**Kick-off: four-place swinging bucket rotor, 4 × 1000 mL**

Blood banks and cell culture labs want to spin four one-litre bottles at once in our benchtop centrifuge. We need the bare rotor that carries four swinging buckets, and its coupling to the motor shaft, including the half that stays on the shaft. Plan for 3,000 a year.

**Running**
- Top speed is 4,200 rpm, with at least 3,500 × g at the bottle's floor. Life is 40,000 runs.
- The motor gives up to 5 N·m. Its bearings accept 100 g·mm of unbalance from the bare rotor.
- The chamber is 500 mm across. Nothing may stand more than 120 mm above the large end of the shaft's taper.
- The shaft ends in a 1 in 5 taper, 16 mm at its large end and 13 mm long, tapped M5, 12 mm deep.

**Buckets (sister project)**
- Each is round, 158 mm across, and weighs 2.6 kg full. Its centre of mass lies 34 mm below its hanging axis, the bottle's floor 84 mm, and its 130 mm wide foot 90 mm.
- Its sides may be cut 9.5 mm deep for our supports, with 1 mm edge chamfers. Buckets go in from above and swing out by 90 degrees. That team will shape the top to clear our rotor.

**Handling**
- Gloved staff swap the rotor daily, without tools. It may weigh 5 kg and must give room for fingers 20 mm thick.
- Set down at any angle, it must be secure with no further step to forget. A 150 N pull must not free it. It must still lock with 0.5 mm of grit on its seat.
- Release is deliberate, one-handed, and takes 60 N at most. We mark what users operate in green.
- It is washed, wiped with 70% ethanol and steamed at 121 °C. The chamber runs from −10 to 40 °C.

We have a general machine shop with heat treatment, and suppliers for castings, forgings, mouldings, sheet metal, springs and finishing.

**Design reasoning**

**Eighty kilonewtons a bucket**

At 4,200 rpm the rotor turns at 440 rad/s. How hard a bucket pulls depends on how far out it hangs, so I fix that first. Supports between the buckets put the arms on the diagonals. A round bucket of 158 mm clears a diagonal arm 13 mm wide only if 0.707 R − 6.5 exceeds 79, so R must exceed 121 mm. I take 125 mm, which leaves 2.9 mm. The full bucket's centre of mass then runs at 159 mm and pulls 2.6 × 440² × 0.159 = 80 kN, or 40 kN on each side.

The alternative is a fork for each bucket. Its limbs would carry 40 kN at 75 mm from the fork's middle, a moment of 3 kN·m. At 400 MPa and 30 mm of depth, each limb would have to be 39 mm wide. With one head between two buckets, the two 40 kN pulls stand at right angles and add up to 57 kN straight along the arm. The arm is in plain tension and can be slender: 13 mm wide at mid-height and 30 mm deep, which is 349 mm² after draft. That gives 162 MPa from the buckets. The heads' own pull comes on top, and I estimate 210 MPa in all. That holds for four equal buckets. With only two opposite bottles filled, the pulls differ by 15 kN per trunnion, 45 mm off the arm's root: 0.7 kN·m, or about 1,100 MPa more, which would reach yield if the arm stood alone. It would bend by some 2 mm, so the trunnions' ends first close their 0.5 mm gaps and press on the full buckets. Unless the buckets are shown to bear that, such runs must be barred or the arms widened; that is a question for the buyer.

Each head carries two trunnions, over which grooves in the buckets slide down. They are 26 mm thick, with end faces 140 mm apart, so a groove 9.5 mm deep leaves 0.5 mm at each end. Behind the groove's chamfer 7.5 mm of journal bears: 40,000 / (26 × 7.5) = 205 MPa. Bending where the journal ends is only about 110 MPa, but the root concentrates it. I therefore run the journal into the cheek over two arcs, R3 and then R7, and estimate a peak of 630 MPa. That rules out high-strength aluminium, which yields near 500 MPa. Hardened 420 stainless at 45 HRC yields near 1,250 MPa. A bonded dry film on the trunnions lets the buckets turn without grease.

Milled from a block of 280 × 280 × 32 mm, the cross would start at 19 kg and end under 4 kg. At 3,000 a year a drop forging pays for its dies. It asks for one flat parting through the trunnion axes, 5 degrees of draft, 1.5 mm edges, and stock on hub and trunnions. The outer part of each head is lowered to save mass where it pulls hardest. A hole in each head, 150 mm from the axis, is where metal comes off in balancing.

**A lock nobody has to remember**

A central screw is simple, but it can be forgotten. A sprung detent with equal slopes locks by itself, but if its springs alone must hold 150 N less the rotor's 39 N of weight, it needs about 111 N to snap on, and only 39 N is there. So the lock has to be easy one way and self-holding the other.

I put two pawls in a drive head on the shaft, and a hardened sleeve in the hub. As the sleeve comes down, its 36 mm mouth takes in the pawls' tips, which reach 17.5 mm from the axis, and folds them. The cones then meet and the pawls spring out over a ramp on the sleeve's upper end, overlapping it by 2.5 mm. Folding should take about 12 N of the rotor's weight, to be tested. Spinning throws the long arms outward and wedges them tighter.

The ramp rises at 20 degrees, but a pawl crosses it aslant: 3.39 mm of rise per radian at 15.9 mm from the pivot is a climb of 12 degrees. With a friction of 0.3 the friction angle is 16.7 degrees. At a centred 150 N pull each pawl carries 55 N. That tries to fold it with 188 N·mm, while friction on the ramp alone resists with 281 N·mm. A pull at the handle's rim can put about 180 N on one pawl, but both moments grow alike.

Grit of 0.5 mm on a cone at 35 degrees to the axis lifts the rotor by 0.5 / sin 35° = 0.87 mm. The ramp's inner 2 mm are therefore steeper, at 25 degrees, which starts them lower, and the pawls still overlap by 0.5 mm. The climb there is 16 degrees, so the margin is thin. The 35 degree cone is also too steep to stick.

Friction on the cone can't drive the rotor. With full buckets it carries 143 N, good for about 1.2 N·m of the motor's 5. The pawls' pivot pins therefore run on upward as drive pins, 4 mm thick and 10 mm from the axis. The hub has eight recesses for them. Their funnels are 8.4 mm wide at a pitch of 7.65 mm, so they meet in ridges and leave no flat for a pointed pin to rest on. The free shaft turns by 22.5 degrees at most.

**Letting go with one hand**

A green button in the handle drives a 9 mm release pin between the pawls' inner teeth. The pin's slim nose breaks the wedge, then a blunter cone folds the pawls by 18 degrees, inside the drive head. The stroke is 12 mm. The thumb force starts at 8 N and peaks near 32 N; after a hard seating I estimate up to 48 N. The fingers lie under a 54 mm disc, with 29.5 mm between disc and foot and 14.5 mm of overhang.

**Making it and putting it together**

The sleeve is separate because its ramp faces up into a closed pocket, where a wheel could hardly reach it in the hub. As a loose piece it is turned, hardened and ground all over its working faces. It is pressed in 0.04 mm tight and held by four M4 screws. Drive head, release pin and drive pins are also turned from 420, hardened and ground; the pawls are milled from flat bar. The handle is turned from 303, and the button from 6061, anodised green. Springs are coiled from 301 wire. Eight M4 × 16 screws, one M5 × 12 and two coiled spring pins are bought.

The sleeve goes into the hub first. The release pin goes up through the handle's floor, the spring over it, and the button onto its thread. The handle's screws enter sideways under the disc and are turned through four key holes in it. After balancing, a film label seals one key hole. On the shaft side the M5 screw drops into the drive head first, then stop pins, springs, pawls and drive pins follow. The screw is tightened between the folded pawls.

**Against the brief**

- Force at the bottle's floor: met, 4,120 × g at 209 mm, where 3,500 are asked.
- Chamber: met, if the buckets' tops stay within 85 mm of their pivot axis. The buckets' feet sweep 2 × (125 + √(90² + 65²)) = 472 mm on their way out, and 449 mm at speed. The button's top stands at 108 mm, and buckets swung out reach 114 mm.
- Buckets: met when hanging, 2.9 mm clear of the arms and 0.5 mm at each trunnion; the swing depends on the condition below.
- Mass: met, 4.0 kg to lift, of 5 allowed.
- Fingers: met, a 20 mm finger fits up to the neck, even over the screw heads, where 25 mm are left.
- Motor torque: met. If one drive pin took all of it, it would bend at about 450 MPa, against a yield near 1,250. The taper, drawn up with 3 kN, holds about 13 N·m at a friction of 0.15.
- Unbalance: not shown yet. Each rotor is measured and trimmed to 60 g·mm, but the other 40 are used up if 4 kg sit 0.01 mm off centre. The runout on the shaft has to be measured over repeated seatings; if it is larger, the trim must be finer.
- Any angle, no further step: to be tested; the funnels and the sprung pawls are there for it.
- 150 N pull: holds on paper with a dry ramp; to be tested. Grease could defeat it, as the ramp alone needs a friction of 0.2. The test must include a wet and a greasy ramp, and if either slips, the ramp must be flatter.
- 0.5 mm of grit: the pawls catch by 0.5 mm; holding there is to be tested, and failure would mean reshaping ramp and pawls.
- Release: one hand does it with a deliberate 12 mm press, thumb on the green button and fingers under the disc. The force, 48 N estimated against 60, is to be tested.
- 40,000 runs: to be tested. The trunnion roots peak at half of yield, so I set retirement at 55,000 runs, subject to a cycle test. Should 420 prove too brittle, 17-4 PH of the same hardness is tougher.
- Washing, ethanol, steam and cold: the materials suit; the film on the trunnions, the cross's paint, the button's green and the label are to be tested. Bleach must be kept off.

One more condition goes to the bucket team: from about 20 mm above its pivots, the bucket has to narrow to pass between the arms when it swings out.

design.py (build123d, millimetres) builds the pieces and their assembly, and ends with product, the parts list, where each made piece names the folder of its shop programs. Its other words: bodies: what moves as one, the first standing still; joins: how the copies of a body hold; joints: a tree, each at 0 in the pose drawn; after: joints that move first; holds_by: the pair that keeps a setting, or hand, or load; stops: copies that meet at the end of a range; followers: pushed along until they touch; springs: their two ends; order: each copy with the way it comes from, and how far; show: about six seconds of the product at work; stands: false if it is held, hung or bolted down; mounted: what a wall, door or bench holds; comes_out: pulls right out; spins: how it spins; hosted: borne by the machine named in part_of; part_of: the larger machine; carries: the load of its use; yearly: how many are made in a year; spec: the ratings, loads, sizes and flows of such a product; tolerances: datums, sizes and fits that matter, by piece.

FILE: design.py
"""Cross of a four-place swinging bucket rotor, 4 x 1000 mL, 4200 rpm, with its push-button lock.

Buckets and lids are accessories that are sold apart; they hang on the trunnions. The cross is retired after 55,000 runs.
"""
from math import cos, hypot, radians, sin, tan

from build123d import *


# Cross. Its origin is on the forging's parting, where the plan sizes hold; the arms lie on the diagonals.
HALF_DEPTH, DRAFT, EDGE_R = 15, 5, 1.5
HUB_R, ARM_W, HUB_BLEND, HEAD_BLEND = 29.5, 13, 18, 15
SWING_R = 125  # rotor axis to the swing axis of a bucket
CHEEK, EAR_BACK, EAR_ROOT = 81.5, 91.5, 119.5  # a head's walls, from the middle of the bucket's bay
RIM_R, SHELF_H, SHELF_BLEND, CORNER_R = 167, 7.5, 2, 3
PAD_FROM, PAD_TO, PAD_TIP, PAD_H, PAD_TIP_R, PAD_HEEL_R = 85, 116, 3, 0.5, 2, 6  # raised panel on a head, with blunt tips
RING_AT, RING_D, RING_H = (124, 99), 7, 0.4  # rings of the place numbers
BALANCE_R, BALANCE_D, BALANCE_SINK, BOSS_R = 150, 10.5, 20, 12
COUNTER_SINK, COUNTER_D, COUNTER_DEPTH = 22.2, 14, 18.5  # from below: they cancel the upper countersinks in both planes
TRUNNION_D, TRUNNION_END, JOURNAL_END = 26, 70, 79  # maker's own seat, for buckets up to 158 across whose grooves have a 1 mm chamfer
COLLAR_D, TRUNNION_CHAMFER = 29, 0.5
# A root of two arcs, sunk into the cheek, holds the peak at 630 MPa, where one of R2 has 970
ROOT_R, ROOT_ANGLE, FLARE_R, FLARE_H, CHEEK_FROM = 3, 30, 7, 27, 100
SEAT_D, SEAT_Z = 53, 16  # faced seats on both sides of the hub
POCKET_D, POCKET_DEPTH, POCKET_CHAMFER, POCKET_R = 38, 19, 0.8, 2  # room for sleeve and drive head
REGISTER_D, REGISTER_DEPTH, REGISTER_R, PASSAGE_D = 20, 3, 1, 9.4
# The funnels of the recesses meet in ridges, so the pointed drive pins turn the spindle and slide home from any angle
DRIVE_R, RECESSES, RECESS_D, RECESS_DEPTH, FUNNEL_D = 10, 8, 4.3, 7, 8.4
SCREW_D, SCREW_L, SCREW_CLEAR, TAP_DRILL, TAP_DRILL_DEPTH = 4, 16, 4.5, 3.3, 10.5  # M4
HANDLE_SCREW_R = 16.5
SLEEVE_SCREW_R = 23.5
FIT = 0.03  # play of the handle's spigot

# Sleeve, to the maker's own drive head
FLANGE_D, FLANGE_H, BORE_D = 58, 19, 28
SPIGOT_PRESS = 0.04  # still tight when the hub has grown at top speed
CONE_D, CONE_ANGLE = 36, 35
RAMP_Z, RAMP_ANGLE = 25, 20  # a pawl crosses it aslant and so climbs 12 degrees, under the friction angle of 16.7
KNEE_R, ENTRY_ANGLE = 16, 25  # the ramp's inner part is steeper (a climb of 16), so the pawls catch with 0.5 of dirt on the cone
COUNTERBORE_D, COUNTERBORE_DEPTH, SPIGOT_ROOT_R = 8, 9, 0.6
QUENCH_R = 0.5  # in the milled corners of hardened pieces

# Handle
HANDLE_H, DISC_D, DISC_T, DISC_BLEND = 42, 54, 3, 4
NECK_D, FOOT_D, FOOT_H, FOOT_BLEND = 25, 48, 9.5, 10.5
SCREW_SEAT_Z, SCREW_SEAT_W, SCREW_SEAT_BACK, SCREW_SEAT_R = 10, 10, 12.8, 1.6
WELL_D, FLOOR_Z, FLOOR_T, GUIDE_D, SPIGOT_H = 22.2, 20, 6, 4, 2.5
DRAIN_D, DRAIN_Z, DRAIN_END = 2, 20.8, 9  # four holes at the well's floor, which spin it dry
CHAMFER = 0.5

# Button, release pin and spring
BUTTON_D, BUTTON_PROUD, BUTTON_EDGE = 22, 15, 1
GROOVE_DOWN, GROOVE_R, GROOVE_DEPTH = 6, 1.5, 0.5
STROKE, CUP_D, CUP_DEPTH = 12, 15, 11
PIN_D, STEM_D = 9, 3.9
TIP_D, NOSE_D, NOSE_ANGLE, SPREAD_ANGLE = 0.8, 3.8, 12, 40  # the slim nose breaks the wedge, the cone then folds the pawls
STUD_D, STUD_PITCH, STUD_L, STUD_HOLE_DEPTH, RELIEF_D, RELIEF_W = 3, 0.5, 7, 10.5, 2.3, 1.3
SPRING_D, SPRING_WIRE, SPRING_COILS, SPRING_FREE = 14, 1.1, 5, 28.5
LABEL_W, LABEL_T, LABEL_R, LABEL_ANGLE = 6.5, 0.2, 0.5, 150

# The other half of the lock: the drive head, which stays on the centrifuge's motor shaft
HEAD_H, TAPER_D, TAPER_SMALL_D, TAPER_L = 37, 16, 13.2, 14  # seat for the shaft, 1 in 5
HEAD_D, LAND_D, LAND_Z, LAND_W, LAND_FLANK = 27.4, 27.95, 22.8, 1.2, 0.8  # only a narrow land fits the bore: a tilted rotor can't jam
BOLT_D, BOLT_L, BOLT_CLEAR, BOLT_SINK_D, BOLT_Z = 5, 12, 5.5, 10, 17  # M5, into the shaft with thread locker
DIRT_GROOVE_W, DIRT_GROOVE_D = 3, 26
DRIVE_PIN_D, DRIVE_PIN_L, DRIVE_PIN_Z, PRESS = 4, 25.5, 19, 0.01
DRIVE_PIN_BAND = [0, 0.005]  # ground to the plus side, so that every pin is tight in its H6 hole
POINT_R, PIN_LEAD_L, PIN_LEAD = 0.5, 1, 0.35
KNOCK_OUT_D, KNOCK_OUT_R = 2.5, 10.5  # for a punch, to renew the pawls
STOP_PIN_D, STOP_PIN_L, STOP_PIN_AT = 2, 16, (-7.5, -5)
PAWL_T, PAWL_PLAY, PAWL_R, PIVOT_D = 7, 0.1, 13.5, 4.1
PAWL_RAMP_W = 2.5  # along the rim, so that the tip bears first
PAWL_SWING, PAWL_IN, PAWL_OUT = 18, 20.5, 6  # from locked: folded; in and out against the stop pin. Out is 0.35 of take-up on the ramp
PAWL_FACE, PAWL_BACK, TAIL_END, TAIL_R, TOOTH_TIP, TOOTH_GAP, THROAT_R = -6, -2.8, -5.7, 1.6, 1, 2.8, 4.2
LEAD_R, LEAD_ANGLE, TOOTH_LEAD = 12.4, 30, 0.5  # lead-ins for the sleeve's mouth and for the release pin's tip
LEAD_SWING = 14  # folded so far, the lead-in is concentric with the sleeve, which therefore bears on the tip, far from the pivot
POST_X, POST_Y, SLOT_R = 2.5, 8, 2.5  # two posts carry the cap over the pawls and seat their springs
PAWL_SPRING_D, PAWL_SPRING_WIRE, PAWL_SPRING_COILS, PAWL_SPRING_FREE = 3, 0.35, 14, 15
PAWL_SPRING_Y, SOCKET_D, SOCKET_DEPTH = 10.2, 3.3, 2
PAWL_SOCKET_D, PAWL_SOCKET_DEPTH = 4, 1.5  # wide and shallow, as the pawl tilts about the spring

ON_FLOOR = (Align.CENTER, Align.CENTER, Align.MIN)
CROSS_Z = FLANGE_H + SEAT_Z
HANDLE_Z = CROSS_Z + SEAT_Z
SHOULDER = JOURNAL_END + FLARE_R - (FLARE_R - ROOT_R) * sin(radians(ROOT_ANGLE))
CONE_H = (CONE_D - BORE_D) / 2 / tan(radians(CONE_ANGLE))
SPRING_Z, SPRING_L = HANDLE_Z + FLOOR_Z, STROKE + CUP_DEPTH
BUTTON_Z, BUTTON_H = SPRING_Z + STROKE, HANDLE_H + BUTTON_PROUD - FLOOR_Z - STROKE
PIN_Z = SPRING_Z - FLOOR_T  # the pin's shoulder
PIN_L, STEM_L = PIN_Z - (RAMP_Z + PAWL_T), FLOOR_T + SPRING_L
NOSE_L = (NOSE_D - TIP_D) / 2 / tan(radians(NOSE_ANGLE))
TIP_L = NOSE_L + (PIN_D - NOSE_D) / 2 / tan(radians(SPREAD_ANGLE))
PAWL_CENTRE, LEAD_CENTRE = (  # on the axis when folded
    (DRIVE_R * (cos(radians(swing)) - 1), DRIVE_R * sin(radians(swing))) for swing in (PAWL_SWING, LEAD_SWING))
TAIL_X = (STOP_PIN_AT[0] + DRIVE_R) * cos(radians(PAWL_OUT)) + STOP_PIN_AT[1] * sin(radians(PAWL_OUT)) - STOP_PIN_D / 2 - DRIVE_R
PAWL_SPRING_Z, PAWL_SPRING_L = RAMP_Z + PAWL_T / 2, POST_X + SOCKET_DEPTH - PAWL_FACE + PAWL_SOCKET_DEPTH
SOCKET_POINT = PAWL_SPRING_D / 2 / tan(radians(118 / 2))  # the drill's point, in which the spring centres itself
PAWL_SPRING_SEAT = Plane((PAWL_FACE - PAWL_SOCKET_DEPTH, PAWL_SPRING_Y, PAWL_SPRING_Z), z_dir=(1, 0, 0))
HANDLE_SCREW_HOLES, SLEEVE_SCREW_HOLES, BALANCE_HOLES = (
    PolarLocations(r, 4, 45).locations for r in (HANDLE_SCREW_R, SLEEVE_SCREW_R, BALANCE_R))
# Balancing cuts, drawn as a set that sums to nil. Each rotor is measured, and its cuts are deepened until 60 g mm are left (G6.3)
RIGHT_HOLES, LEFT_HOLES = ([p for p in BALANCE_HOLES if side * p.position.X > 0] for side in (1, -1))
HEAD_TOP, HEAD_UNDERSIDE = Pos(0, 0, HALF_DEPTH), Pos(0, 0, -SHELF_H) * Rot(180, 0, 0)
TRUNNION_PLANES = [Plane((0, side * SWING_R, 0), x_dir=(0, side, 0), z_dir=(1, 0, 0)).location for side in (1, -1)]
TRUNNIONS = [Rot(0, 0, turn) * place for turn in range(0, 360, 90) for place in TRUNNION_PLANES]


def between(shapes, r0, r1):
    """Those of the shapes that lie between two radii from the rotor's axis."""
    return shapes.filter_by(lambda s: r0 < hypot(s.center().X, s.center().Y) < r1)


def make_half_arm(boss):
    """One arm with its head and a quarter of the hub, on one side of the parting. boss: added, or taken away."""
    with BuildSketch() as plan:
        Circle(HUB_R)
        tip = SWING_R + HALF_DEPTH + 5
        with PolarLocations(0, 4):
            Polygon((CHEEK, CHEEK), (tip, CHEEK), (tip, EAR_BACK), (EAR_ROOT, EAR_BACK),
                    (EAR_BACK, EAR_ROOT), (EAR_BACK, tip), (CHEEK, tip), align=None)
        with PolarLocations(BALANCE_R / 2, 4, 45):
            Rectangle(BALANCE_R, ARM_W)
        with Locations(BALANCE_HOLES):
            Circle(BOSS_R, mode=boss)
        fillet(between(plan.vertices(), 0, HUB_R + 1), HUB_BLEND)
        fillet(between(plan.vertices(), CHEEK, SWING_R), HEAD_BLEND)
        fillet(between(plan.vertices(), BALANCE_R - 5, BALANCE_R + 5), CORNER_R)
    with BuildPart() as core:
        extrude(plan.sketch, HALF_DEPTH + 1, taper=DRAFT)
    with BuildPart() as ears:  # rounds the ends of the heads about the swing axes
        for plane, mode in ((Plane.XZ, Mode.ADD), (Plane.YZ, Mode.INTERSECT)):
            with BuildSketch(plane):
                SlotCenterToCenter(2 * SWING_R, 2 * HALF_DEPTH)
            extrude(amount=RIM_R, both=True, mode=mode)
    with BuildPart() as shelf:  # the lowered outer side of the head
        add(core.part)
        Box(RIM_R, RIM_R, SHELF_H, align=Align.MIN)
        with BuildSketch():
            Circle(RIM_R)
            with Locations((CHEEK + 5, CHEEK + 5)):
                Rectangle(RIM_R, RIM_R, align=Align.MIN, mode=Mode.INTERSECT)
        extrude(amount=SHELF_H + SHELF_BLEND, taper=DRAFT, mode=Mode.INTERSECT)
        *walls, _ = shelf.faces().filter_by(Plane.XY).sort_by(Axis.Z)[1].edges().sort_by(SortBy.LENGTH)
        fillet(walls, SHELF_BLEND)
        *_, rim = shelf.faces().filter_by(Plane.XY).sort_by(Axis.Z)[1].edges().sort_by(SortBy.LENGTH)
        fillet(rim, EDGE_R)
        add(ears.part, mode=Mode.INTERSECT)
    with BuildPart() as arm:
        add(core.part)
        add(ears.part, mode=Mode.INTERSECT)
        back = {e for f in arm.faces() if f.normal_at().Z > 0.3 for e in f.edges()}
        walls = {e for f in arm.faces() if 0 < f.normal_at().Z < 0.3 for e in f.edges()}
        fillet(list(back & walls), EDGE_R)
        Box(RIM_R, RIM_R, RIM_R, align=Align.MIN, mode=Mode.INTERSECT)
        add(shelf.part)
    return arm.part


def make_cross_body():
    """Hub, arms and heads as they leave the dies."""
    upper = make_half_arm(Mode.ADD)
    lower = make_half_arm(Mode.SUBTRACT).mirror(Plane.XY)  # the underside is relieved round the hole
    with BuildPart() as arm:
        add([upper, lower])
        with BuildSketch(Plane.XY.offset(HALF_DEPTH)) as pad:
            tip = [(PAD_TO - PAD_TIP, PAD_FROM), (PAD_TO, PAD_FROM + PAD_TIP)]
            Polygon((PAD_FROM, PAD_FROM), *tip, *[p[::-1] for p in tip[::-1]], align=None)
            fillet(between(pad.vertices(), SWING_R, RIM_R), PAD_TIP_R)
            fillet(between(pad.vertices(), 0, SWING_R), PAD_HEEL_R)
        extrude(amount=PAD_H, taper=30)
        with Locations((*RING_AT, SHELF_H), (*RING_AT[::-1], SHELF_H)), Locations((0, 0, -RING_H / 2)):
            Torus(RING_D / 2, 1.5 * RING_H)
    with BuildPart() as body:
        with PolarLocations(0, 4):
            add(arm.part)
    return body.part


def make_hub_seats(height):
    """The raised seats above and below the hub, to that height from the parting."""
    with BuildPart() as seats:
        with BuildSketch(Plane.XY.offset(HALF_DEPTH)):
            Circle(SEAT_D / 2)
        extrude(amount=height - HALF_DEPTH, taper=2 * DRAFT)
        mirror(about=Plane.XY)
    return seats.part


def make_stub():
    """What a trunnion is cut from, along z; it is filled out toward -x, the side that the bucket loads."""
    with BuildPart() as stub:
        with BuildSketch(Plane.XY.offset(TRUNNION_END - 5)):
            Circle(COLLAR_D / 2)
            Rectangle(TRUNNION_D / 2 + FLARE_R + 1, FLARE_H, align=(Align.MAX, Align.CENTER))
        extrude(amount=EAR_BACK - TRUNNION_END)
    return stub.part


def trunnion_outline():
    """Radius against length, from the end face over journal and root to the cheek."""
    r = TRUNNION_D / 2
    with BuildLine() as outline:
        Polyline((r - TRUNNION_CHAMFER, TRUNNION_END), (r, TRUNNION_END + TRUNNION_CHAMFER), (r, JOURNAL_END))
        root = JernArc((r, JOURNAL_END), (0, 1), ROOT_R, -ROOT_ANGLE)
        JernArc(root @ 1, root % 1, FLARE_R, ROOT_ANGLE - 90)
    return outline.wire()


def make_bay():
    """The room that is cut for the bucket on +y, between two cheeks and round their trunnions."""
    outline = trunnion_outline()
    with BuildPart() as trunnion:
        with BuildSketch(Plane.XZ):
            with BuildLine():
                add(outline)
                Polyline(outline @ 1, ((outline @ 1).X, EAR_BACK), (0, EAR_BACK), (0, TRUNNION_END), outline @ 0)
            make_face()
        revolve()
    with BuildPart() as bay:
        with BuildSketch(), Locations((0, CHEEK_FROM - HEAD_BLEND)):
            RectangleRounded(2 * SHOULDER, SWING_R, HEAD_BLEND, align=(Align.CENTER, Align.MIN))
        extrude(amount=2 * HALF_DEPTH, both=True)
        with Locations([p for p in TRUNNIONS if p.position.Y > 1]):
            add(trunnion.part, mode=Mode.SUBTRACT)
    return bay.part


def make_cross():
    body, seats, stub, bay = make_cross_body(), make_hub_seats(SEAT_Z), make_stub(), make_bay()
    top = Plane.XY.offset(SEAT_Z)
    underside = Plane((0, 0, -SEAT_Z), x_dir=(1, 0, 0), z_dir=(0, 0, -1))
    with BuildPart() as cross:
        add([body, seats, *[place * stub for place in TRUNNIONS]])
        with PolarLocations(0, 4):
            add(bay, mode=Mode.SUBTRACT)
        for face, sink in ((HEAD_TOP, BALANCE_SINK), (HEAD_UNDERSIDE, COUNTER_SINK)):
            with Locations(RIGHT_HOLES), Locations(face):
                CounterSinkHole(BALANCE_D / 2, sink / 2, counter_sink_angle=90)
        with Locations(LEFT_HOLES), Locations(HEAD_UNDERSIDE), Locations((0, 0, -COUNTER_DEPTH)):
            CounterSinkHole(BALANCE_D / 2, COUNTER_D / 2, counter_sink_angle=118)  # a drill's point
        with Locations(top):
            CounterBoreHole(PASSAGE_D / 2, REGISTER_D / 2, REGISTER_DEPTH)
            with Locations(HANDLE_SCREW_HOLES):
                Hole(SCREW_D / 2, TAP_DRILL_DEPTH)
        with Locations(underside):
            CounterSinkHole(POCKET_D / 2, POCKET_D / 2 + POCKET_CHAMFER, POCKET_DEPTH, 90)
            with Locations(SLEEVE_SCREW_HOLES):
                Hole(SCREW_D / 2, TAP_DRILL_DEPTH)
        for z, radius in ((SEAT_Z - REGISTER_DEPTH, REGISTER_R), (POCKET_DEPTH - SEAT_Z, POCKET_R)):
            fillet(cross.faces().filter_by(Plane.XY).sort_by_distance((PASSAGE_D, 0, z))[0].outer_wire().edge(), radius)
        with Locations(underside.offset(-POCKET_DEPTH)), PolarLocations(DRIVE_R, RECESSES):
            CounterSinkHole(RECESS_D / 2, FUNNEL_D / 2, RECESS_DEPTH, 90)
    return cross.part


def ramp_z(r):
    """Height of the self-locking ramp at radius r."""
    knee = RAMP_Z + (KNEE_R - BORE_D / 2) * tan(radians(RAMP_ANGLE))
    return knee + (r - KNEE_R) * tan(radians(RAMP_ANGLE if r > KNEE_R else ENTRY_ANGLE))


def cone_r(z):
    """Radius of the seating cone at height z."""
    return CONE_D / 2 - z * tan(radians(CONE_ANGLE))


def make_sleeve():
    spigot = (POCKET_D + SPIGOT_PRESS) / 2
    with BuildPart() as sleeve:
        with BuildSketch(Plane.XZ) as section:
            Polygon((CONE_D / 2, 0), (FLANGE_D / 2, 0), (FLANGE_D / 2, FLANGE_H), (spigot, FLANGE_H),
                    (spigot, ramp_z(spigot) - 1), (spigot - CHAMFER, ramp_z(spigot - CHAMFER)),
                    (KNEE_R, ramp_z(KNEE_R)), (BORE_D / 2, ramp_z(BORE_D / 2)), (BORE_D / 2, CONE_H), align=None)
            chamfer(section.vertices().group_by(Axis.X)[-1], CHAMFER)
            fillet(section.vertices().sort_by_distance((spigot, FLANGE_H))[0], SPIGOT_ROOT_R)
        revolve()
        with Locations(Rot(180, 0, 0)), Locations(SLEEVE_SCREW_HOLES):
            CounterBoreHole(SCREW_CLEAR / 2, COUNTERBORE_D / 2, COUNTERBORE_DEPTH)
        seats = sleeve.faces().filter_by_position(Axis.Z, COUNTERBORE_DEPTH - 0.1, COUNTERBORE_DEPTH + 0.1).filter_by(Plane.XY)
        fillet([seat.outer_wire().edge() for seat in seats], QUENCH_R)
    return sleeve.part


def make_handle():
    neck, foot, disc, spigot = NECK_D / 2, FOOT_D / 2, DISC_D / 2, (REGISTER_D - FIT) / 2
    with BuildPart() as handle:
        with BuildSketch(Plane.XZ) as section:
            Polygon((0, -SPIGOT_H), (spigot, -SPIGOT_H), (spigot, 0), (foot, 0), (foot, FOOT_H), (neck, FOOT_H),
                    (neck, HANDLE_H - DISC_T), (disc, HANDLE_H - DISC_T), (disc, HANDLE_H), (0, HANDLE_H), align=None)
            fillet(section.vertices().sort_by_distance((neck, FOOT_H))[0], FOOT_BLEND)
            fillet(section.vertices().sort_by_distance((neck, HANDLE_H - DISC_T))[0], DISC_BLEND)
            chamfer([v for v in section.vertices() if v.X > foot - 0.1 or v.X > 0 > v.Y + 1], CHAMFER)
        revolve()
        with Locations((0, 0, HANDLE_H)):
            CounterBoreHole(GUIDE_D / 2, WELL_D / 2, HANDLE_H - FLOOR_Z)
        with Locations((0, 0, -SPIGOT_H)):
            Hole(PASSAGE_D / 2, SPIGOT_H + FLOOR_Z - FLOOR_T)
        # Seats for the screw heads; the key reaches them through the holes in the disc
        with BuildSketch(*[Plane.YZ.rotated((0, 0, 45 + 90 * k)).offset(SCREW_SEAT_BACK) for k in range(4)]):
            with Locations((0, SCREW_SEAT_Z)):
                RectangleRounded(SCREW_SEAT_W, FLOOR_Z - SCREW_SEAT_Z, SCREW_SEAT_R, align=(Align.CENTER, Align.MIN))
        extrude(amount=foot, mode=Mode.SUBTRACT)
        with Locations(HANDLE_SCREW_HOLES):
            Hole(SCREW_CLEAR / 2)
        with PolarLocations(DRAIN_END, 4, 45), Locations(Pos(0, 0, DRAIN_Z) * Rot(0, 90, 0)):
            Cylinder(DRAIN_D / 2, neck, align=ON_FLOOR, mode=Mode.SUBTRACT)
    return handle.part


def make_button():
    with BuildPart() as button:
        Cylinder(BUTTON_D / 2, BUTTON_H, align=ON_FLOOR)
        fillet(button.edges().sort_by(Axis.Z)[-1], BUTTON_EDGE)
        chamfer(button.edges().sort_by(Axis.Z)[0], CHAMFER)
        with Locations((0, 0, BUTTON_H - GROOVE_DOWN)):
            Torus(BUTTON_D / 2 + GROOVE_R - GROOVE_DEPTH, GROOVE_R, mode=Mode.SUBTRACT)
        with Locations(Rot(180, 0, 0)):
            CounterBoreHole(STUD_D / 2, CUP_D / 2, CUP_DEPTH, CUP_DEPTH + STUD_HOLE_DEPTH)
    return button.part


def make_release_pin():
    """Its origin is the shoulder that stops under the handle's floor."""
    stud, relief, end = STUD_D / 2, RELIEF_D / 2, STEM_L + STUD_L
    with BuildPart() as pin:
        with BuildSketch(Plane.XZ):
            Polygon((0, -PIN_L), (TIP_D / 2, -PIN_L), (NOSE_D / 2, NOSE_L - PIN_L), (PIN_D / 2, TIP_L - PIN_L), (PIN_D / 2, 0),
                    (STEM_D / 2, 0), (STEM_D / 2, STEM_L), (relief, STEM_L), (relief, STEM_L + RELIEF_W), (stud, STEM_L + RELIEF_W),
                    (stud, end - 0.4), (stud - 0.4, end), (0, end), align=None)
        revolve()
    return pin.part


def coil(d, wire, length):
    with BuildPart() as spring:
        with BuildSketch():
            Circle(d / 2)
            Circle(d / 2 - wire, mode=Mode.SUBTRACT)
        extrude(amount=length)
    return spring.part


def make_button_spring():
    return coil(SPRING_D, SPRING_WIRE, SPRING_L)


def make_pawl_spring():
    return coil(PAWL_SPRING_D, PAWL_SPRING_WIRE, PAWL_SPRING_L)


def label_corners():
    """A strip across one key hole, from the button to the rim of the disc."""
    aside = HANDLE_SCREW_R * sin(radians(135 - LABEL_ANGLE))
    near, far = aside - LABEL_W / 2, aside + LABEL_W / 2
    inner, outer = WELL_D / 2 + 1, DISC_D / 2 - CHAMFER
    return [((r * r - y * y) ** 0.5, y) for r, y in ((inner, near), (outer, near), (outer, far), (inner, far))]


def make_label():
    with BuildPart() as label:
        with BuildSketch() as outline:
            Polygon(*label_corners(), align=None)
            fillet(outline.vertices(), LABEL_R)
        extrude(amount=LABEL_T)
    return label.part


def make_screw(d, length):
    """ISO 4762."""
    head, key = {4: (7, 3), 5: (8.5, 4)}[d]
    with BuildPart() as screw:
        Cylinder(head / 2, d, align=ON_FLOOR)
        chamfer(screw.edges().sort_by(Axis.Z)[-1], 0.35)
        Cylinder(d / 2, length, align=(Align.CENTER, Align.CENTER, Align.MAX))
        with BuildSketch(Plane.XY.offset(d)):
            RegularPolygon(key / 2, 6, major_radius=False)
        extrude(amount=-0.55 * d, mode=Mode.SUBTRACT)
    return screw.part


def make_drive_head():
    r = HEAD_D / 2
    with BuildPart() as slot:  # for one pawl, with a socket for its spring in the floor
        with BuildSketch(Plane.YZ.offset(POST_X)), Locations((-POST_Y, RAMP_Z - PAWL_PLAY)):
            RectangleRounded(BORE_D, PAWL_T + PAWL_PLAY, SLOT_R, align=Align.MIN)
        extrude(amount=-BORE_D)
        fillet(slot.edges().group_by(Axis.X)[-1], QUENCH_R)
        axis, tip = Axis((0, PAWL_SPRING_Y, PAWL_SPRING_Z), (1, 0, 0)), SOCKET_DEPTH + SOCKET_POINT
        with BuildSketch(Plane.XY.offset(PAWL_SPRING_Z)), Locations((POST_X, PAWL_SPRING_Y)):
            Polygon((0, 0), (tip, 0), (tip - SOCKET_POINT * SOCKET_D / PAWL_SPRING_D, SOCKET_D / 2), (0, SOCKET_D / 2), align=None)
        revolve(axis=axis)
    with BuildPart() as head:
        with BuildSketch(Plane.XZ):
            Polygon((TAPER_D / 2, 0), (cone_r(CHAMFER), 0), (cone_r(CHAMFER), CHAMFER), (BORE_D / 2, CONE_H), (r, CONE_H),
                    (r, LAND_Z - LAND_FLANK), (LAND_D / 2, LAND_Z), (LAND_D / 2, LAND_Z + LAND_W), (r, LAND_Z + LAND_W + LAND_FLANK),
                    (r, HEAD_H - 1), (r - 1, HEAD_H), (0, HEAD_H), (0, TAPER_L), (TAPER_SMALL_D / 2, TAPER_L), align=None)
            with Locations((DIRT_GROOVE_D / 2, CONE_H)):
                SlotOverall(CONE_D, DIRT_GROOVE_W, align=(Align.MIN, Align.CENTER), mode=Mode.SUBTRACT)
        revolve()
        with Locations((0, 0, HEAD_H)):
            CounterBoreHole(BOLT_CLEAR / 2, BOLT_SINK_D / 2, HEAD_H - BOLT_Z)
            fillet(head.faces().sort_by_distance((0, 0, BOLT_Z)).filter_by(Plane.XY)[0].outer_wire().edge(), QUENCH_R)
            with PolarLocations(DRIVE_R, 2):
                Hole(DRIVE_PIN_D / 2, HEAD_H - DRIVE_PIN_Z + 1)
            with PolarLocations(KNOCK_OUT_R, 2):
                Hole(KNOCK_OUT_D / 2)
            with PolarLocations(0, 2), Locations(STOP_PIN_AT):
                Hole(STOP_PIN_D / 2, STOP_PIN_L + 1)
        with PolarLocations(0, 2):
            add(slot.part, mode=Mode.SUBTRACT)
    return head.part


def make_pawl():
    """Drawn locked, round the rotor's axis: the long arm is wedged between ramp and cap, the tooth lies under the release pin."""
    tooth, foot, far, top = -TOOTH_GAP / 2, PAWL_R - PAWL_RAMP_W, POCKET_D / 2, RAMP_Z + PAWL_T
    with BuildPart() as pawl:
        with BuildSketch(Plane.XY.offset(RAMP_Z)) as outline:
            Polygon((TOOTH_TIP, PAWL_BACK), (TOOTH_TIP, tooth), (PAWL_FACE, tooth), (PAWL_FACE, far), (-far, far),
                    (-far, TAIL_END), (TAIL_X, TAIL_END), (TAIL_X, PAWL_BACK), align=None)
            fillet(outline.vertices().sort_by_distance((PAWL_FACE, tooth))[0], THROAT_R)
            fillet(outline.vertices().sort_by_distance((TAIL_X, PAWL_BACK))[0], TAIL_R)
            with Locations(PAWL_CENTRE):
                Circle(PAWL_R, mode=Mode.INTERSECT)
            with Locations((-DRIVE_R, 0)):
                Circle(PIVOT_D / 2, mode=Mode.SUBTRACT)
        extrude(amount=PAWL_T)
        chamfer(pawl.edges().group_by(Axis.Z)[-1].sort_by_distance((0, 0, RAMP_Z))[0], TOOTH_LEAD)
        with BuildSketch(Plane((*LEAD_CENTRE, top), x_dir=(1, 0, 0), z_dir=(0, -1, 0))):
            Polygon((LEAD_R, 0), (far, (LEAD_R - far) / tan(radians(LEAD_ANGLE))), (far, 0), align=None)
        revolve(axis=Axis((*LEAD_CENTRE, 0), (0, 0, 1)), mode=Mode.SUBTRACT)
        with BuildSketch(Plane((*PAWL_CENTRE, RAMP_Z), x_dir=(1, 0, 0), z_dir=(0, -1, 0))):
            Polygon((foot, 0), (far, 0), (far, (far - foot) * tan(radians(RAMP_ANGLE))), align=None)
        revolve(axis=Axis((*PAWL_CENTRE, 0), (0, 0, 1)), mode=Mode.SUBTRACT)
        with BuildSketch(PAWL_SPRING_SEAT):
            Circle(PAWL_SOCKET_D / 2)
        extrude(amount=PAWL_SOCKET_DEPTH, mode=Mode.SUBTRACT)
    return pawl.part


def make_drive_pin():
    """The pawl's pivot, and above the head the driver of the rotor."""
    r, tip = (DRIVE_PIN_D + PRESS) / 2, POINT_R / 2
    with BuildPart() as pin:
        with BuildSketch(Plane.XZ) as section:
            Polygon((0, 0), (r - PIN_LEAD, 0), (r, PIN_LEAD_L), (r, DRIVE_PIN_L - r + tip), (tip, DRIVE_PIN_L), (0, DRIVE_PIN_L), align=None)
            fillet(section.vertices().sort_by_distance((tip, DRIVE_PIN_L))[0], POINT_R)
        revolve()
    return pin.part


def make_stop_pin():
    """ISO 8750 coiled spring pin."""
    with BuildPart() as pin:
        Cylinder(STOP_PIN_D / 2, STOP_PIN_L, align=ON_FLOOR)
        chamfer(pin.edges().filter_by(GeomType.CIRCLE), 0.2)
        Hole(STOP_PIN_D / 3)
    return pin.part


if __name__ == "__main__":
    screw, pawl, pawl_spring, drive_pin = make_screw(SCREW_D, SCREW_L), make_pawl(), make_pawl_spring(), make_drive_pin()
    assembly = Compound(children=[
        Location((0, 0, CROSS_Z)) * make_cross(),  # Cross-1
        Location((0, 0, 0)) * make_sleeve(),  # Sleeve-1
        Location((0, 0, HANDLE_Z)) * make_handle(),  # Handle-1
        Location((0, 0, PIN_Z)) * make_release_pin(),  # Release pin-1
        Location((0, 0, SPRING_Z)) * make_button_spring(),  # Button spring-1
        Location((0, 0, BUTTON_Z)) * make_button(),  # Button-1
        Location((0, 0, HANDLE_Z + HANDLE_H), LABEL_ANGLE) * make_label(),  # Label-1
        *[Pos(0, 0, HANDLE_Z + SCREW_SEAT_Z) * p * screw for p in HANDLE_SCREW_HOLES],  # Screw
        *[Pos(0, 0, COUNTERBORE_DEPTH) * p * Rot(180, 0, 0) * screw for p in SLEEVE_SCREW_HOLES],  # Screw
        Location((0, 0, 0)) * make_drive_head(),  # Drive head-1
        Location((0, 0, BOLT_Z)) * make_screw(BOLT_D, BOLT_L),  # Shaft screw-1
        *[p * pawl for p in PolarLocations(0, 2)],  # Pawl
        *[p * PAWL_SPRING_SEAT.location * pawl_spring for p in PolarLocations(0, 2)],  # Pawl spring
        *[p * Pos(-DRIVE_R, 0, DRIVE_PIN_Z) * drive_pin for p in PolarLocations(0, 2)],  # Drive pin
        *[p * Pos(*STOP_PIN_AT, HEAD_H - STOP_PIN_L) * make_stop_pin() for p in PolarLocations(0, 2)],  # Stop pin
    ])

UP, DOWN, LIFT = [0, 0, 1], [0, 0, -1], 50
HANDLE_SCREWS, SLEEVE_SCREWS = [f"Screw-{n}" for n in (1, 2, 3, 4)], [f"Screw-{n}" for n in (5, 6, 7, 8)]
PAWLS = [(1, 1), (2, -1)]  # number, side
BRIGHT = "stainless steel"
BUCKET_N = 26  # weight of a full bucket
TRUNNION_N = 40000  # on each journal at top speed
JOURNALS = [(Pos(0, 0, CROSS_Z) * p * Pos(-TRUNNION_D / 2, 0, (TRUNNION_END + JOURNAL_END) / 2), p.x_axis.direction) for p in TRUNNIONS]
DISC_RIM = [DISC_D / 2, 0, HANDLE_Z + HANDLE_H - DISC_T / 2]

product = {
    "name": "Four-place swinging bucket rotor, 4 x 1000 mL",
    "yearly": 3000,
    "part_of": "centrifuge",
    "stands": False,
    "mounted": ["Drive head-1"],
    "pieces": {
        "Cross": {"folder": "cross", "material": "stainless steel 420", "finish": "#6b6b6e paint"},
        "Sleeve": {"folder": "sleeve", "material": "stainless steel 420", "finish": BRIGHT},
        "Handle": {"folder": "handle", "material": "stainless steel 303", "finish": BRIGHT},
        "Release pin": {"folder": "release_pin", "material": "stainless steel 420", "finish": BRIGHT, "threads": [
            {"male": True, "d": STUD_D, "pitch": STUD_PITCH, "from": [0, 0, STEM_L + RELIEF_W], "to": [0, 0, STEM_L + STUD_L]}]},
        "Button spring": {"folder": "button_spring", "material": "stainless spring steel 301", "finish": BRIGHT},
        "Button": {"folder": "button", "material": "aluminium 6061-T6", "finish": "#17692c anodised aluminium", "threads": [
            {"male": False, "d": STUD_D, "pitch": STUD_PITCH, "from": [0, 0, CUP_DEPTH], "to": [0, 0, CUP_DEPTH + STUD_L + 1]}]},
        "Label": {"folder": "label", "material": "PC", "finish": "#d5d7dc plastic"},
        "Screw": {"bought": f"ISO4762 M{SCREW_D}x{SCREW_L}", "material": "stainless steel 316", "finish": BRIGHT},
        "Drive head": {"folder": "drive_head", "material": "stainless steel 420", "finish": BRIGHT},
        "Shaft screw": {"bought": f"ISO4762 M{BOLT_D}x{BOLT_L}", "material": "stainless steel 316", "finish": BRIGHT, "hosted": True},
        "Pawl": {"folder": "pawl", "material": "stainless steel 420", "finish": BRIGHT},
        "Pawl spring": {"folder": "pawl_spring", "material": "stainless spring steel 301", "finish": BRIGHT},
        "Drive pin": {"folder": "drive_pin", "material": "stainless steel 420", "finish": BRIGHT},
        "Stop pin": {"bought": f"coiled spring pin ISO 8750 {STOP_PIN_D} x {STOP_PIN_L} A", "material": "stainless steel 304", "finish": BRIGHT},
    },
    "tolerances": {"Drive pin": {"features": [{"at": [(DRIVE_PIN_D + PRESS) / 2, 0, DRIVE_PIN_L / 2], "size": DRIVE_PIN_BAND}]}},
    "bodies": {
        "spindle": ["Drive head-1"],
        "rotor": ["Cross-1", "Sleeve-1", "Handle-1", "Label-1", "Button spring-1", *HANDLE_SCREWS, *SLEEVE_SCREWS],
        "button": ["Button-1", "Release pin-1"],
        **{f"pawl {n}": [f"Pawl-{n}"] for n, _ in PAWLS},
    },
    "joins": [
        ["Label-1", "Handle-1", "glue"],
        ["Sleeve-1", "Cross-1", "press"],
        *[[f"{pin}-{n}", "Drive head-1", "press"] for pin in ("Drive pin", "Stop pin") for n, _ in PAWLS],
        # Thread locker in the threads
        ["Button-1", "Release pin-1", "glue"],
        *[[name, "Cross-1", "glue"] for name in HANDLE_SCREWS + SLEEVE_SCREWS],
    ],
    "joints": [
        {"name": "lift", "type": "slide", "on": "spindle", "moves": "rotor", "at": [0, 0, 0], "axis": UP, "range": [0, LIFT],
         "comes_out": True, "holds_by": ["Pawl-1", "Sleeve-1"], "after": {"press": STROKE}},
        {"name": "press", "type": "slide", "on": "rotor", "moves": "button", "at": [0, 0, SPRING_Z], "axis": DOWN, "range": [0, STROKE]},
        *[{"name": f"pawl {n}", "type": "hinge", "on": "spindle", "moves": f"pawl {n}", "at": [-side * DRIVE_R, 0, RAMP_Z],
           "axis": DOWN, "range": [-PAWL_OUT, PAWL_IN]} for n, side in PAWLS],
    ],
    "stops": [
        {"joint": "lift", "at": 0, "between": ["Sleeve-1", "Drive head-1"]},
        {"joint": "press", "at": 0, "between": ["Release pin-1", "Handle-1"]},
        {"joint": "press", "at": STROKE, "between": ["Button-1", "Handle-1"]},
        *[{"joint": f"pawl {n}", "at": at, "between": [f"Pawl-{n}", f"Stop pin-{n}"]} for n, _ in PAWLS for at in (-PAWL_OUT, PAWL_IN)],
    ],
    "followers": [{"joint": f"pawl {n}", "between": [f"Pawl-{n}", "Release pin-1", "Sleeve-1"], "toward": -1} for n, _ in PAWLS],
    "springs": [
        {"copy": "Button spring-1", "from": ["rotor", [0, 0, SPRING_Z]], "to": ["button", [0, 0, SPRING_Z + SPRING_L]]},
        *[{"copy": f"Pawl spring-{n}", "from": ["spindle", [side * (POST_X + SOCKET_DEPTH), side * PAWL_SPRING_Y, PAWL_SPRING_Z]],
           "to": [f"pawl {n}", [side * (PAWL_FACE - PAWL_SOCKET_DEPTH), side * PAWL_SPRING_Y, PAWL_SPRING_Z]]} for n, side in PAWLS],
    ],
    "spins": {"axis": UP, "at": [0, 0, 0]},
    "order": [
        {"put": ["Drive head-1"]},
        {"put": ["Shaft screw-1"], "from": UP, "travel": 35},  # its head and key also pass between the folded pawls
        {"put": ["Stop pin-1", "Stop pin-2"], "from": UP, "travel": 20},
        *[{"put": [f"Pawl spring-{n}"], "from": [-side, 0, 0], "travel": 25} for n, side in PAWLS],
        *[{"put": [f"Pawl-{n}"], "from": [-side, 0, 0], "travel": 25} for n, side in PAWLS],
        {"put": ["Drive pin-1", "Drive pin-2"], "from": UP, "travel": 25},
        {"group": "handle", "steps": [
            {"put": ["Handle-1"]},
            {"put": ["Release pin-1"], "from": DOWN, "travel": 60},
            {"put": ["Button spring-1"], "from": UP, "travel": 35},
            {"put": ["Button-1"], "from": UP, "travel": 25}]},
        {"group": "rotor", "steps": [
            {"put": ["Cross-1"]},
            {"put": ["Sleeve-1"], "from": DOWN, "travel": 15},
            {"put": SLEEVE_SCREWS, "from": DOWN, "travel": 30},
            {"put": ["@handle"], "from": UP, "travel": 25},
            *[{"put": [name], "path": [[0, 0, SCREW_L + 1], [p.position.X, p.position.Y, 0]]}
              for name, p in zip(HANDLE_SCREWS, HANDLE_SCREW_HOLES)],
            {"put": ["Label-1"], "from": UP, "travel": 20}]},
        # The sleeve's cone folds the pawls in as the rotor comes down
        {"put": ["@rotor"], "from": UP, "travel": LIFT},
    ],
    "show": [
        {"move": {"press": STROKE}, "seconds": 1},
        {"move": {"lift": LIFT}, "seconds": 1},
        {"move": {"press": 0}, "seconds": 0.5},
        {"move": {"lift": 0}, "seconds": 1},
        {"move": {"spin": 720}, "seconds": 3},
    ],
    "carries": [{"on": ["Cross-1"], "newtons": 4 * BUCKET_N}],
    "spec": {
        "size": [2 * (SWING_R + HALF_DEPTH), 2 * (SWING_R + HALF_DEPTH), BUTTON_Z + BUTTON_H],
        "grams": 4150, "rpm": 4200, "rcf": 4122, "range_c": [-10, 121],
        "mates": [], "wetted": [],  # buckets and drive head are the maker's own; the sample stays in its bottles
        "meets": ["water", "ethanol", "autoclave"],
        "work": [{"drive": "press", "by": "finger", "out": f"pawl {n}", "travel": 17} for n, _ in PAWLS],  # 16 clears the bore
        "loads": [{"on": "Handle-1", "newtons": 150, "way": UP, "at": [DISC_D / 2 - 3, 0, HANDLE_Z + HANDLE_H - DISC_T]},
                  {"joint": "press", "newtons": 100},
                  # All eight act at once, and cancel at the hub
                  *[{"on": "Cross-1", "newtons": TRUNNION_N, "way": [round(v) for v in way], "at": [round(v, 1) for v in p.position]}
                    for p, way in JOURNALS]],
        "acts": [
            {"act": "lower the rotor onto the drive head", "joint": "lift", "from": LIFT, "to": 0, "grip": "Handle-1", "at": DISC_RIM,
             "hold": "Drive head-1", "by": ["Pawl spring-1", "Pawl spring-2", ["Sleeve-1", "Pawl-1"], ["Sleeve-1", "Pawl-2"]],
             "curve": [[LIFT, -39], [30, -39], [26, -27], [24, -28], [22, -38], [1, -38], [0, -39]], "source": "worked"},
            # With the button up, the ramp wedges the pawls under the drive head's cap: the rotor rises by their end play at most
            {"act": "pull up to check the lock", "joint": "lift", "from": 0, "to": PAWL_PLAY, "grip": "Handle-1", "at": DISC_RIM,
             "hold": "Drive head-1", "by": ["Pawl spring-1", "Pawl spring-2", ["Sleeve-1", "Pawl-1"], ["Sleeve-1", "Pawl-2"],
                                            ["Pawl-1", "Drive head-1"], ["Pawl-2", "Drive head-1"]],
             "curve": [[0, 40], [PAWL_PLAY, 80]], "source": "worked"},
            {"act": "bucket hang", "mate": "swinging bucket, 1000 mL", "hold": "Cross-1", "by": ["weight of the full bucket"],
             "curve": [[0, -BUCKET_N], [60, -BUCKET_N]], "source": "worked"},
            {"act": "nudge a bucket to try its swing", "mate": "swinging bucket, 1000 mL", "hold": "Cross-1",
             "by": ["weight of the full bucket", "dry film on the trunnions"], "curve": [[0, 0.5], [20, 4]], "source": "worked"},
            {"act": "lift a bucket out", "mate": "swinging bucket, 1000 mL", "hold": "Cross-1", "by": ["weight of the full bucket"],
             "curve": [[0, BUCKET_N], [60, BUCKET_N]], "source": "worked"},
            {"act": "press the release button", "joint": "press", "from": 0, "to": STROKE, "grip": "Button-1", "at": [0, 0, BUTTON_Z + BUTTON_H],
             "hold": "Handle-1", "by": ["Button spring-1", "Pawl spring-1", "Pawl spring-2"],
             "curve": [[0, 8], [5.2, 15], [5.4, 18], [7.5, 21], [7.7, 24], [10.6, 32], [10.8, 23], [STROKE, 25]], "source": "worked"},
            {"act": "lift", "joint": "lift", "from": 0, "to": LIFT, "grip": "Handle-1", "at": DISC_RIM, "hold": "Drive head-1",
             "by": [["Sleeve-1", "Pawl-1"], ["Sleeve-1", "Pawl-2"]], "curve": [[0, 41], [22, 41], [30, 39], [LIFT, 39]], "source": "worked"},
        ],
    },
}
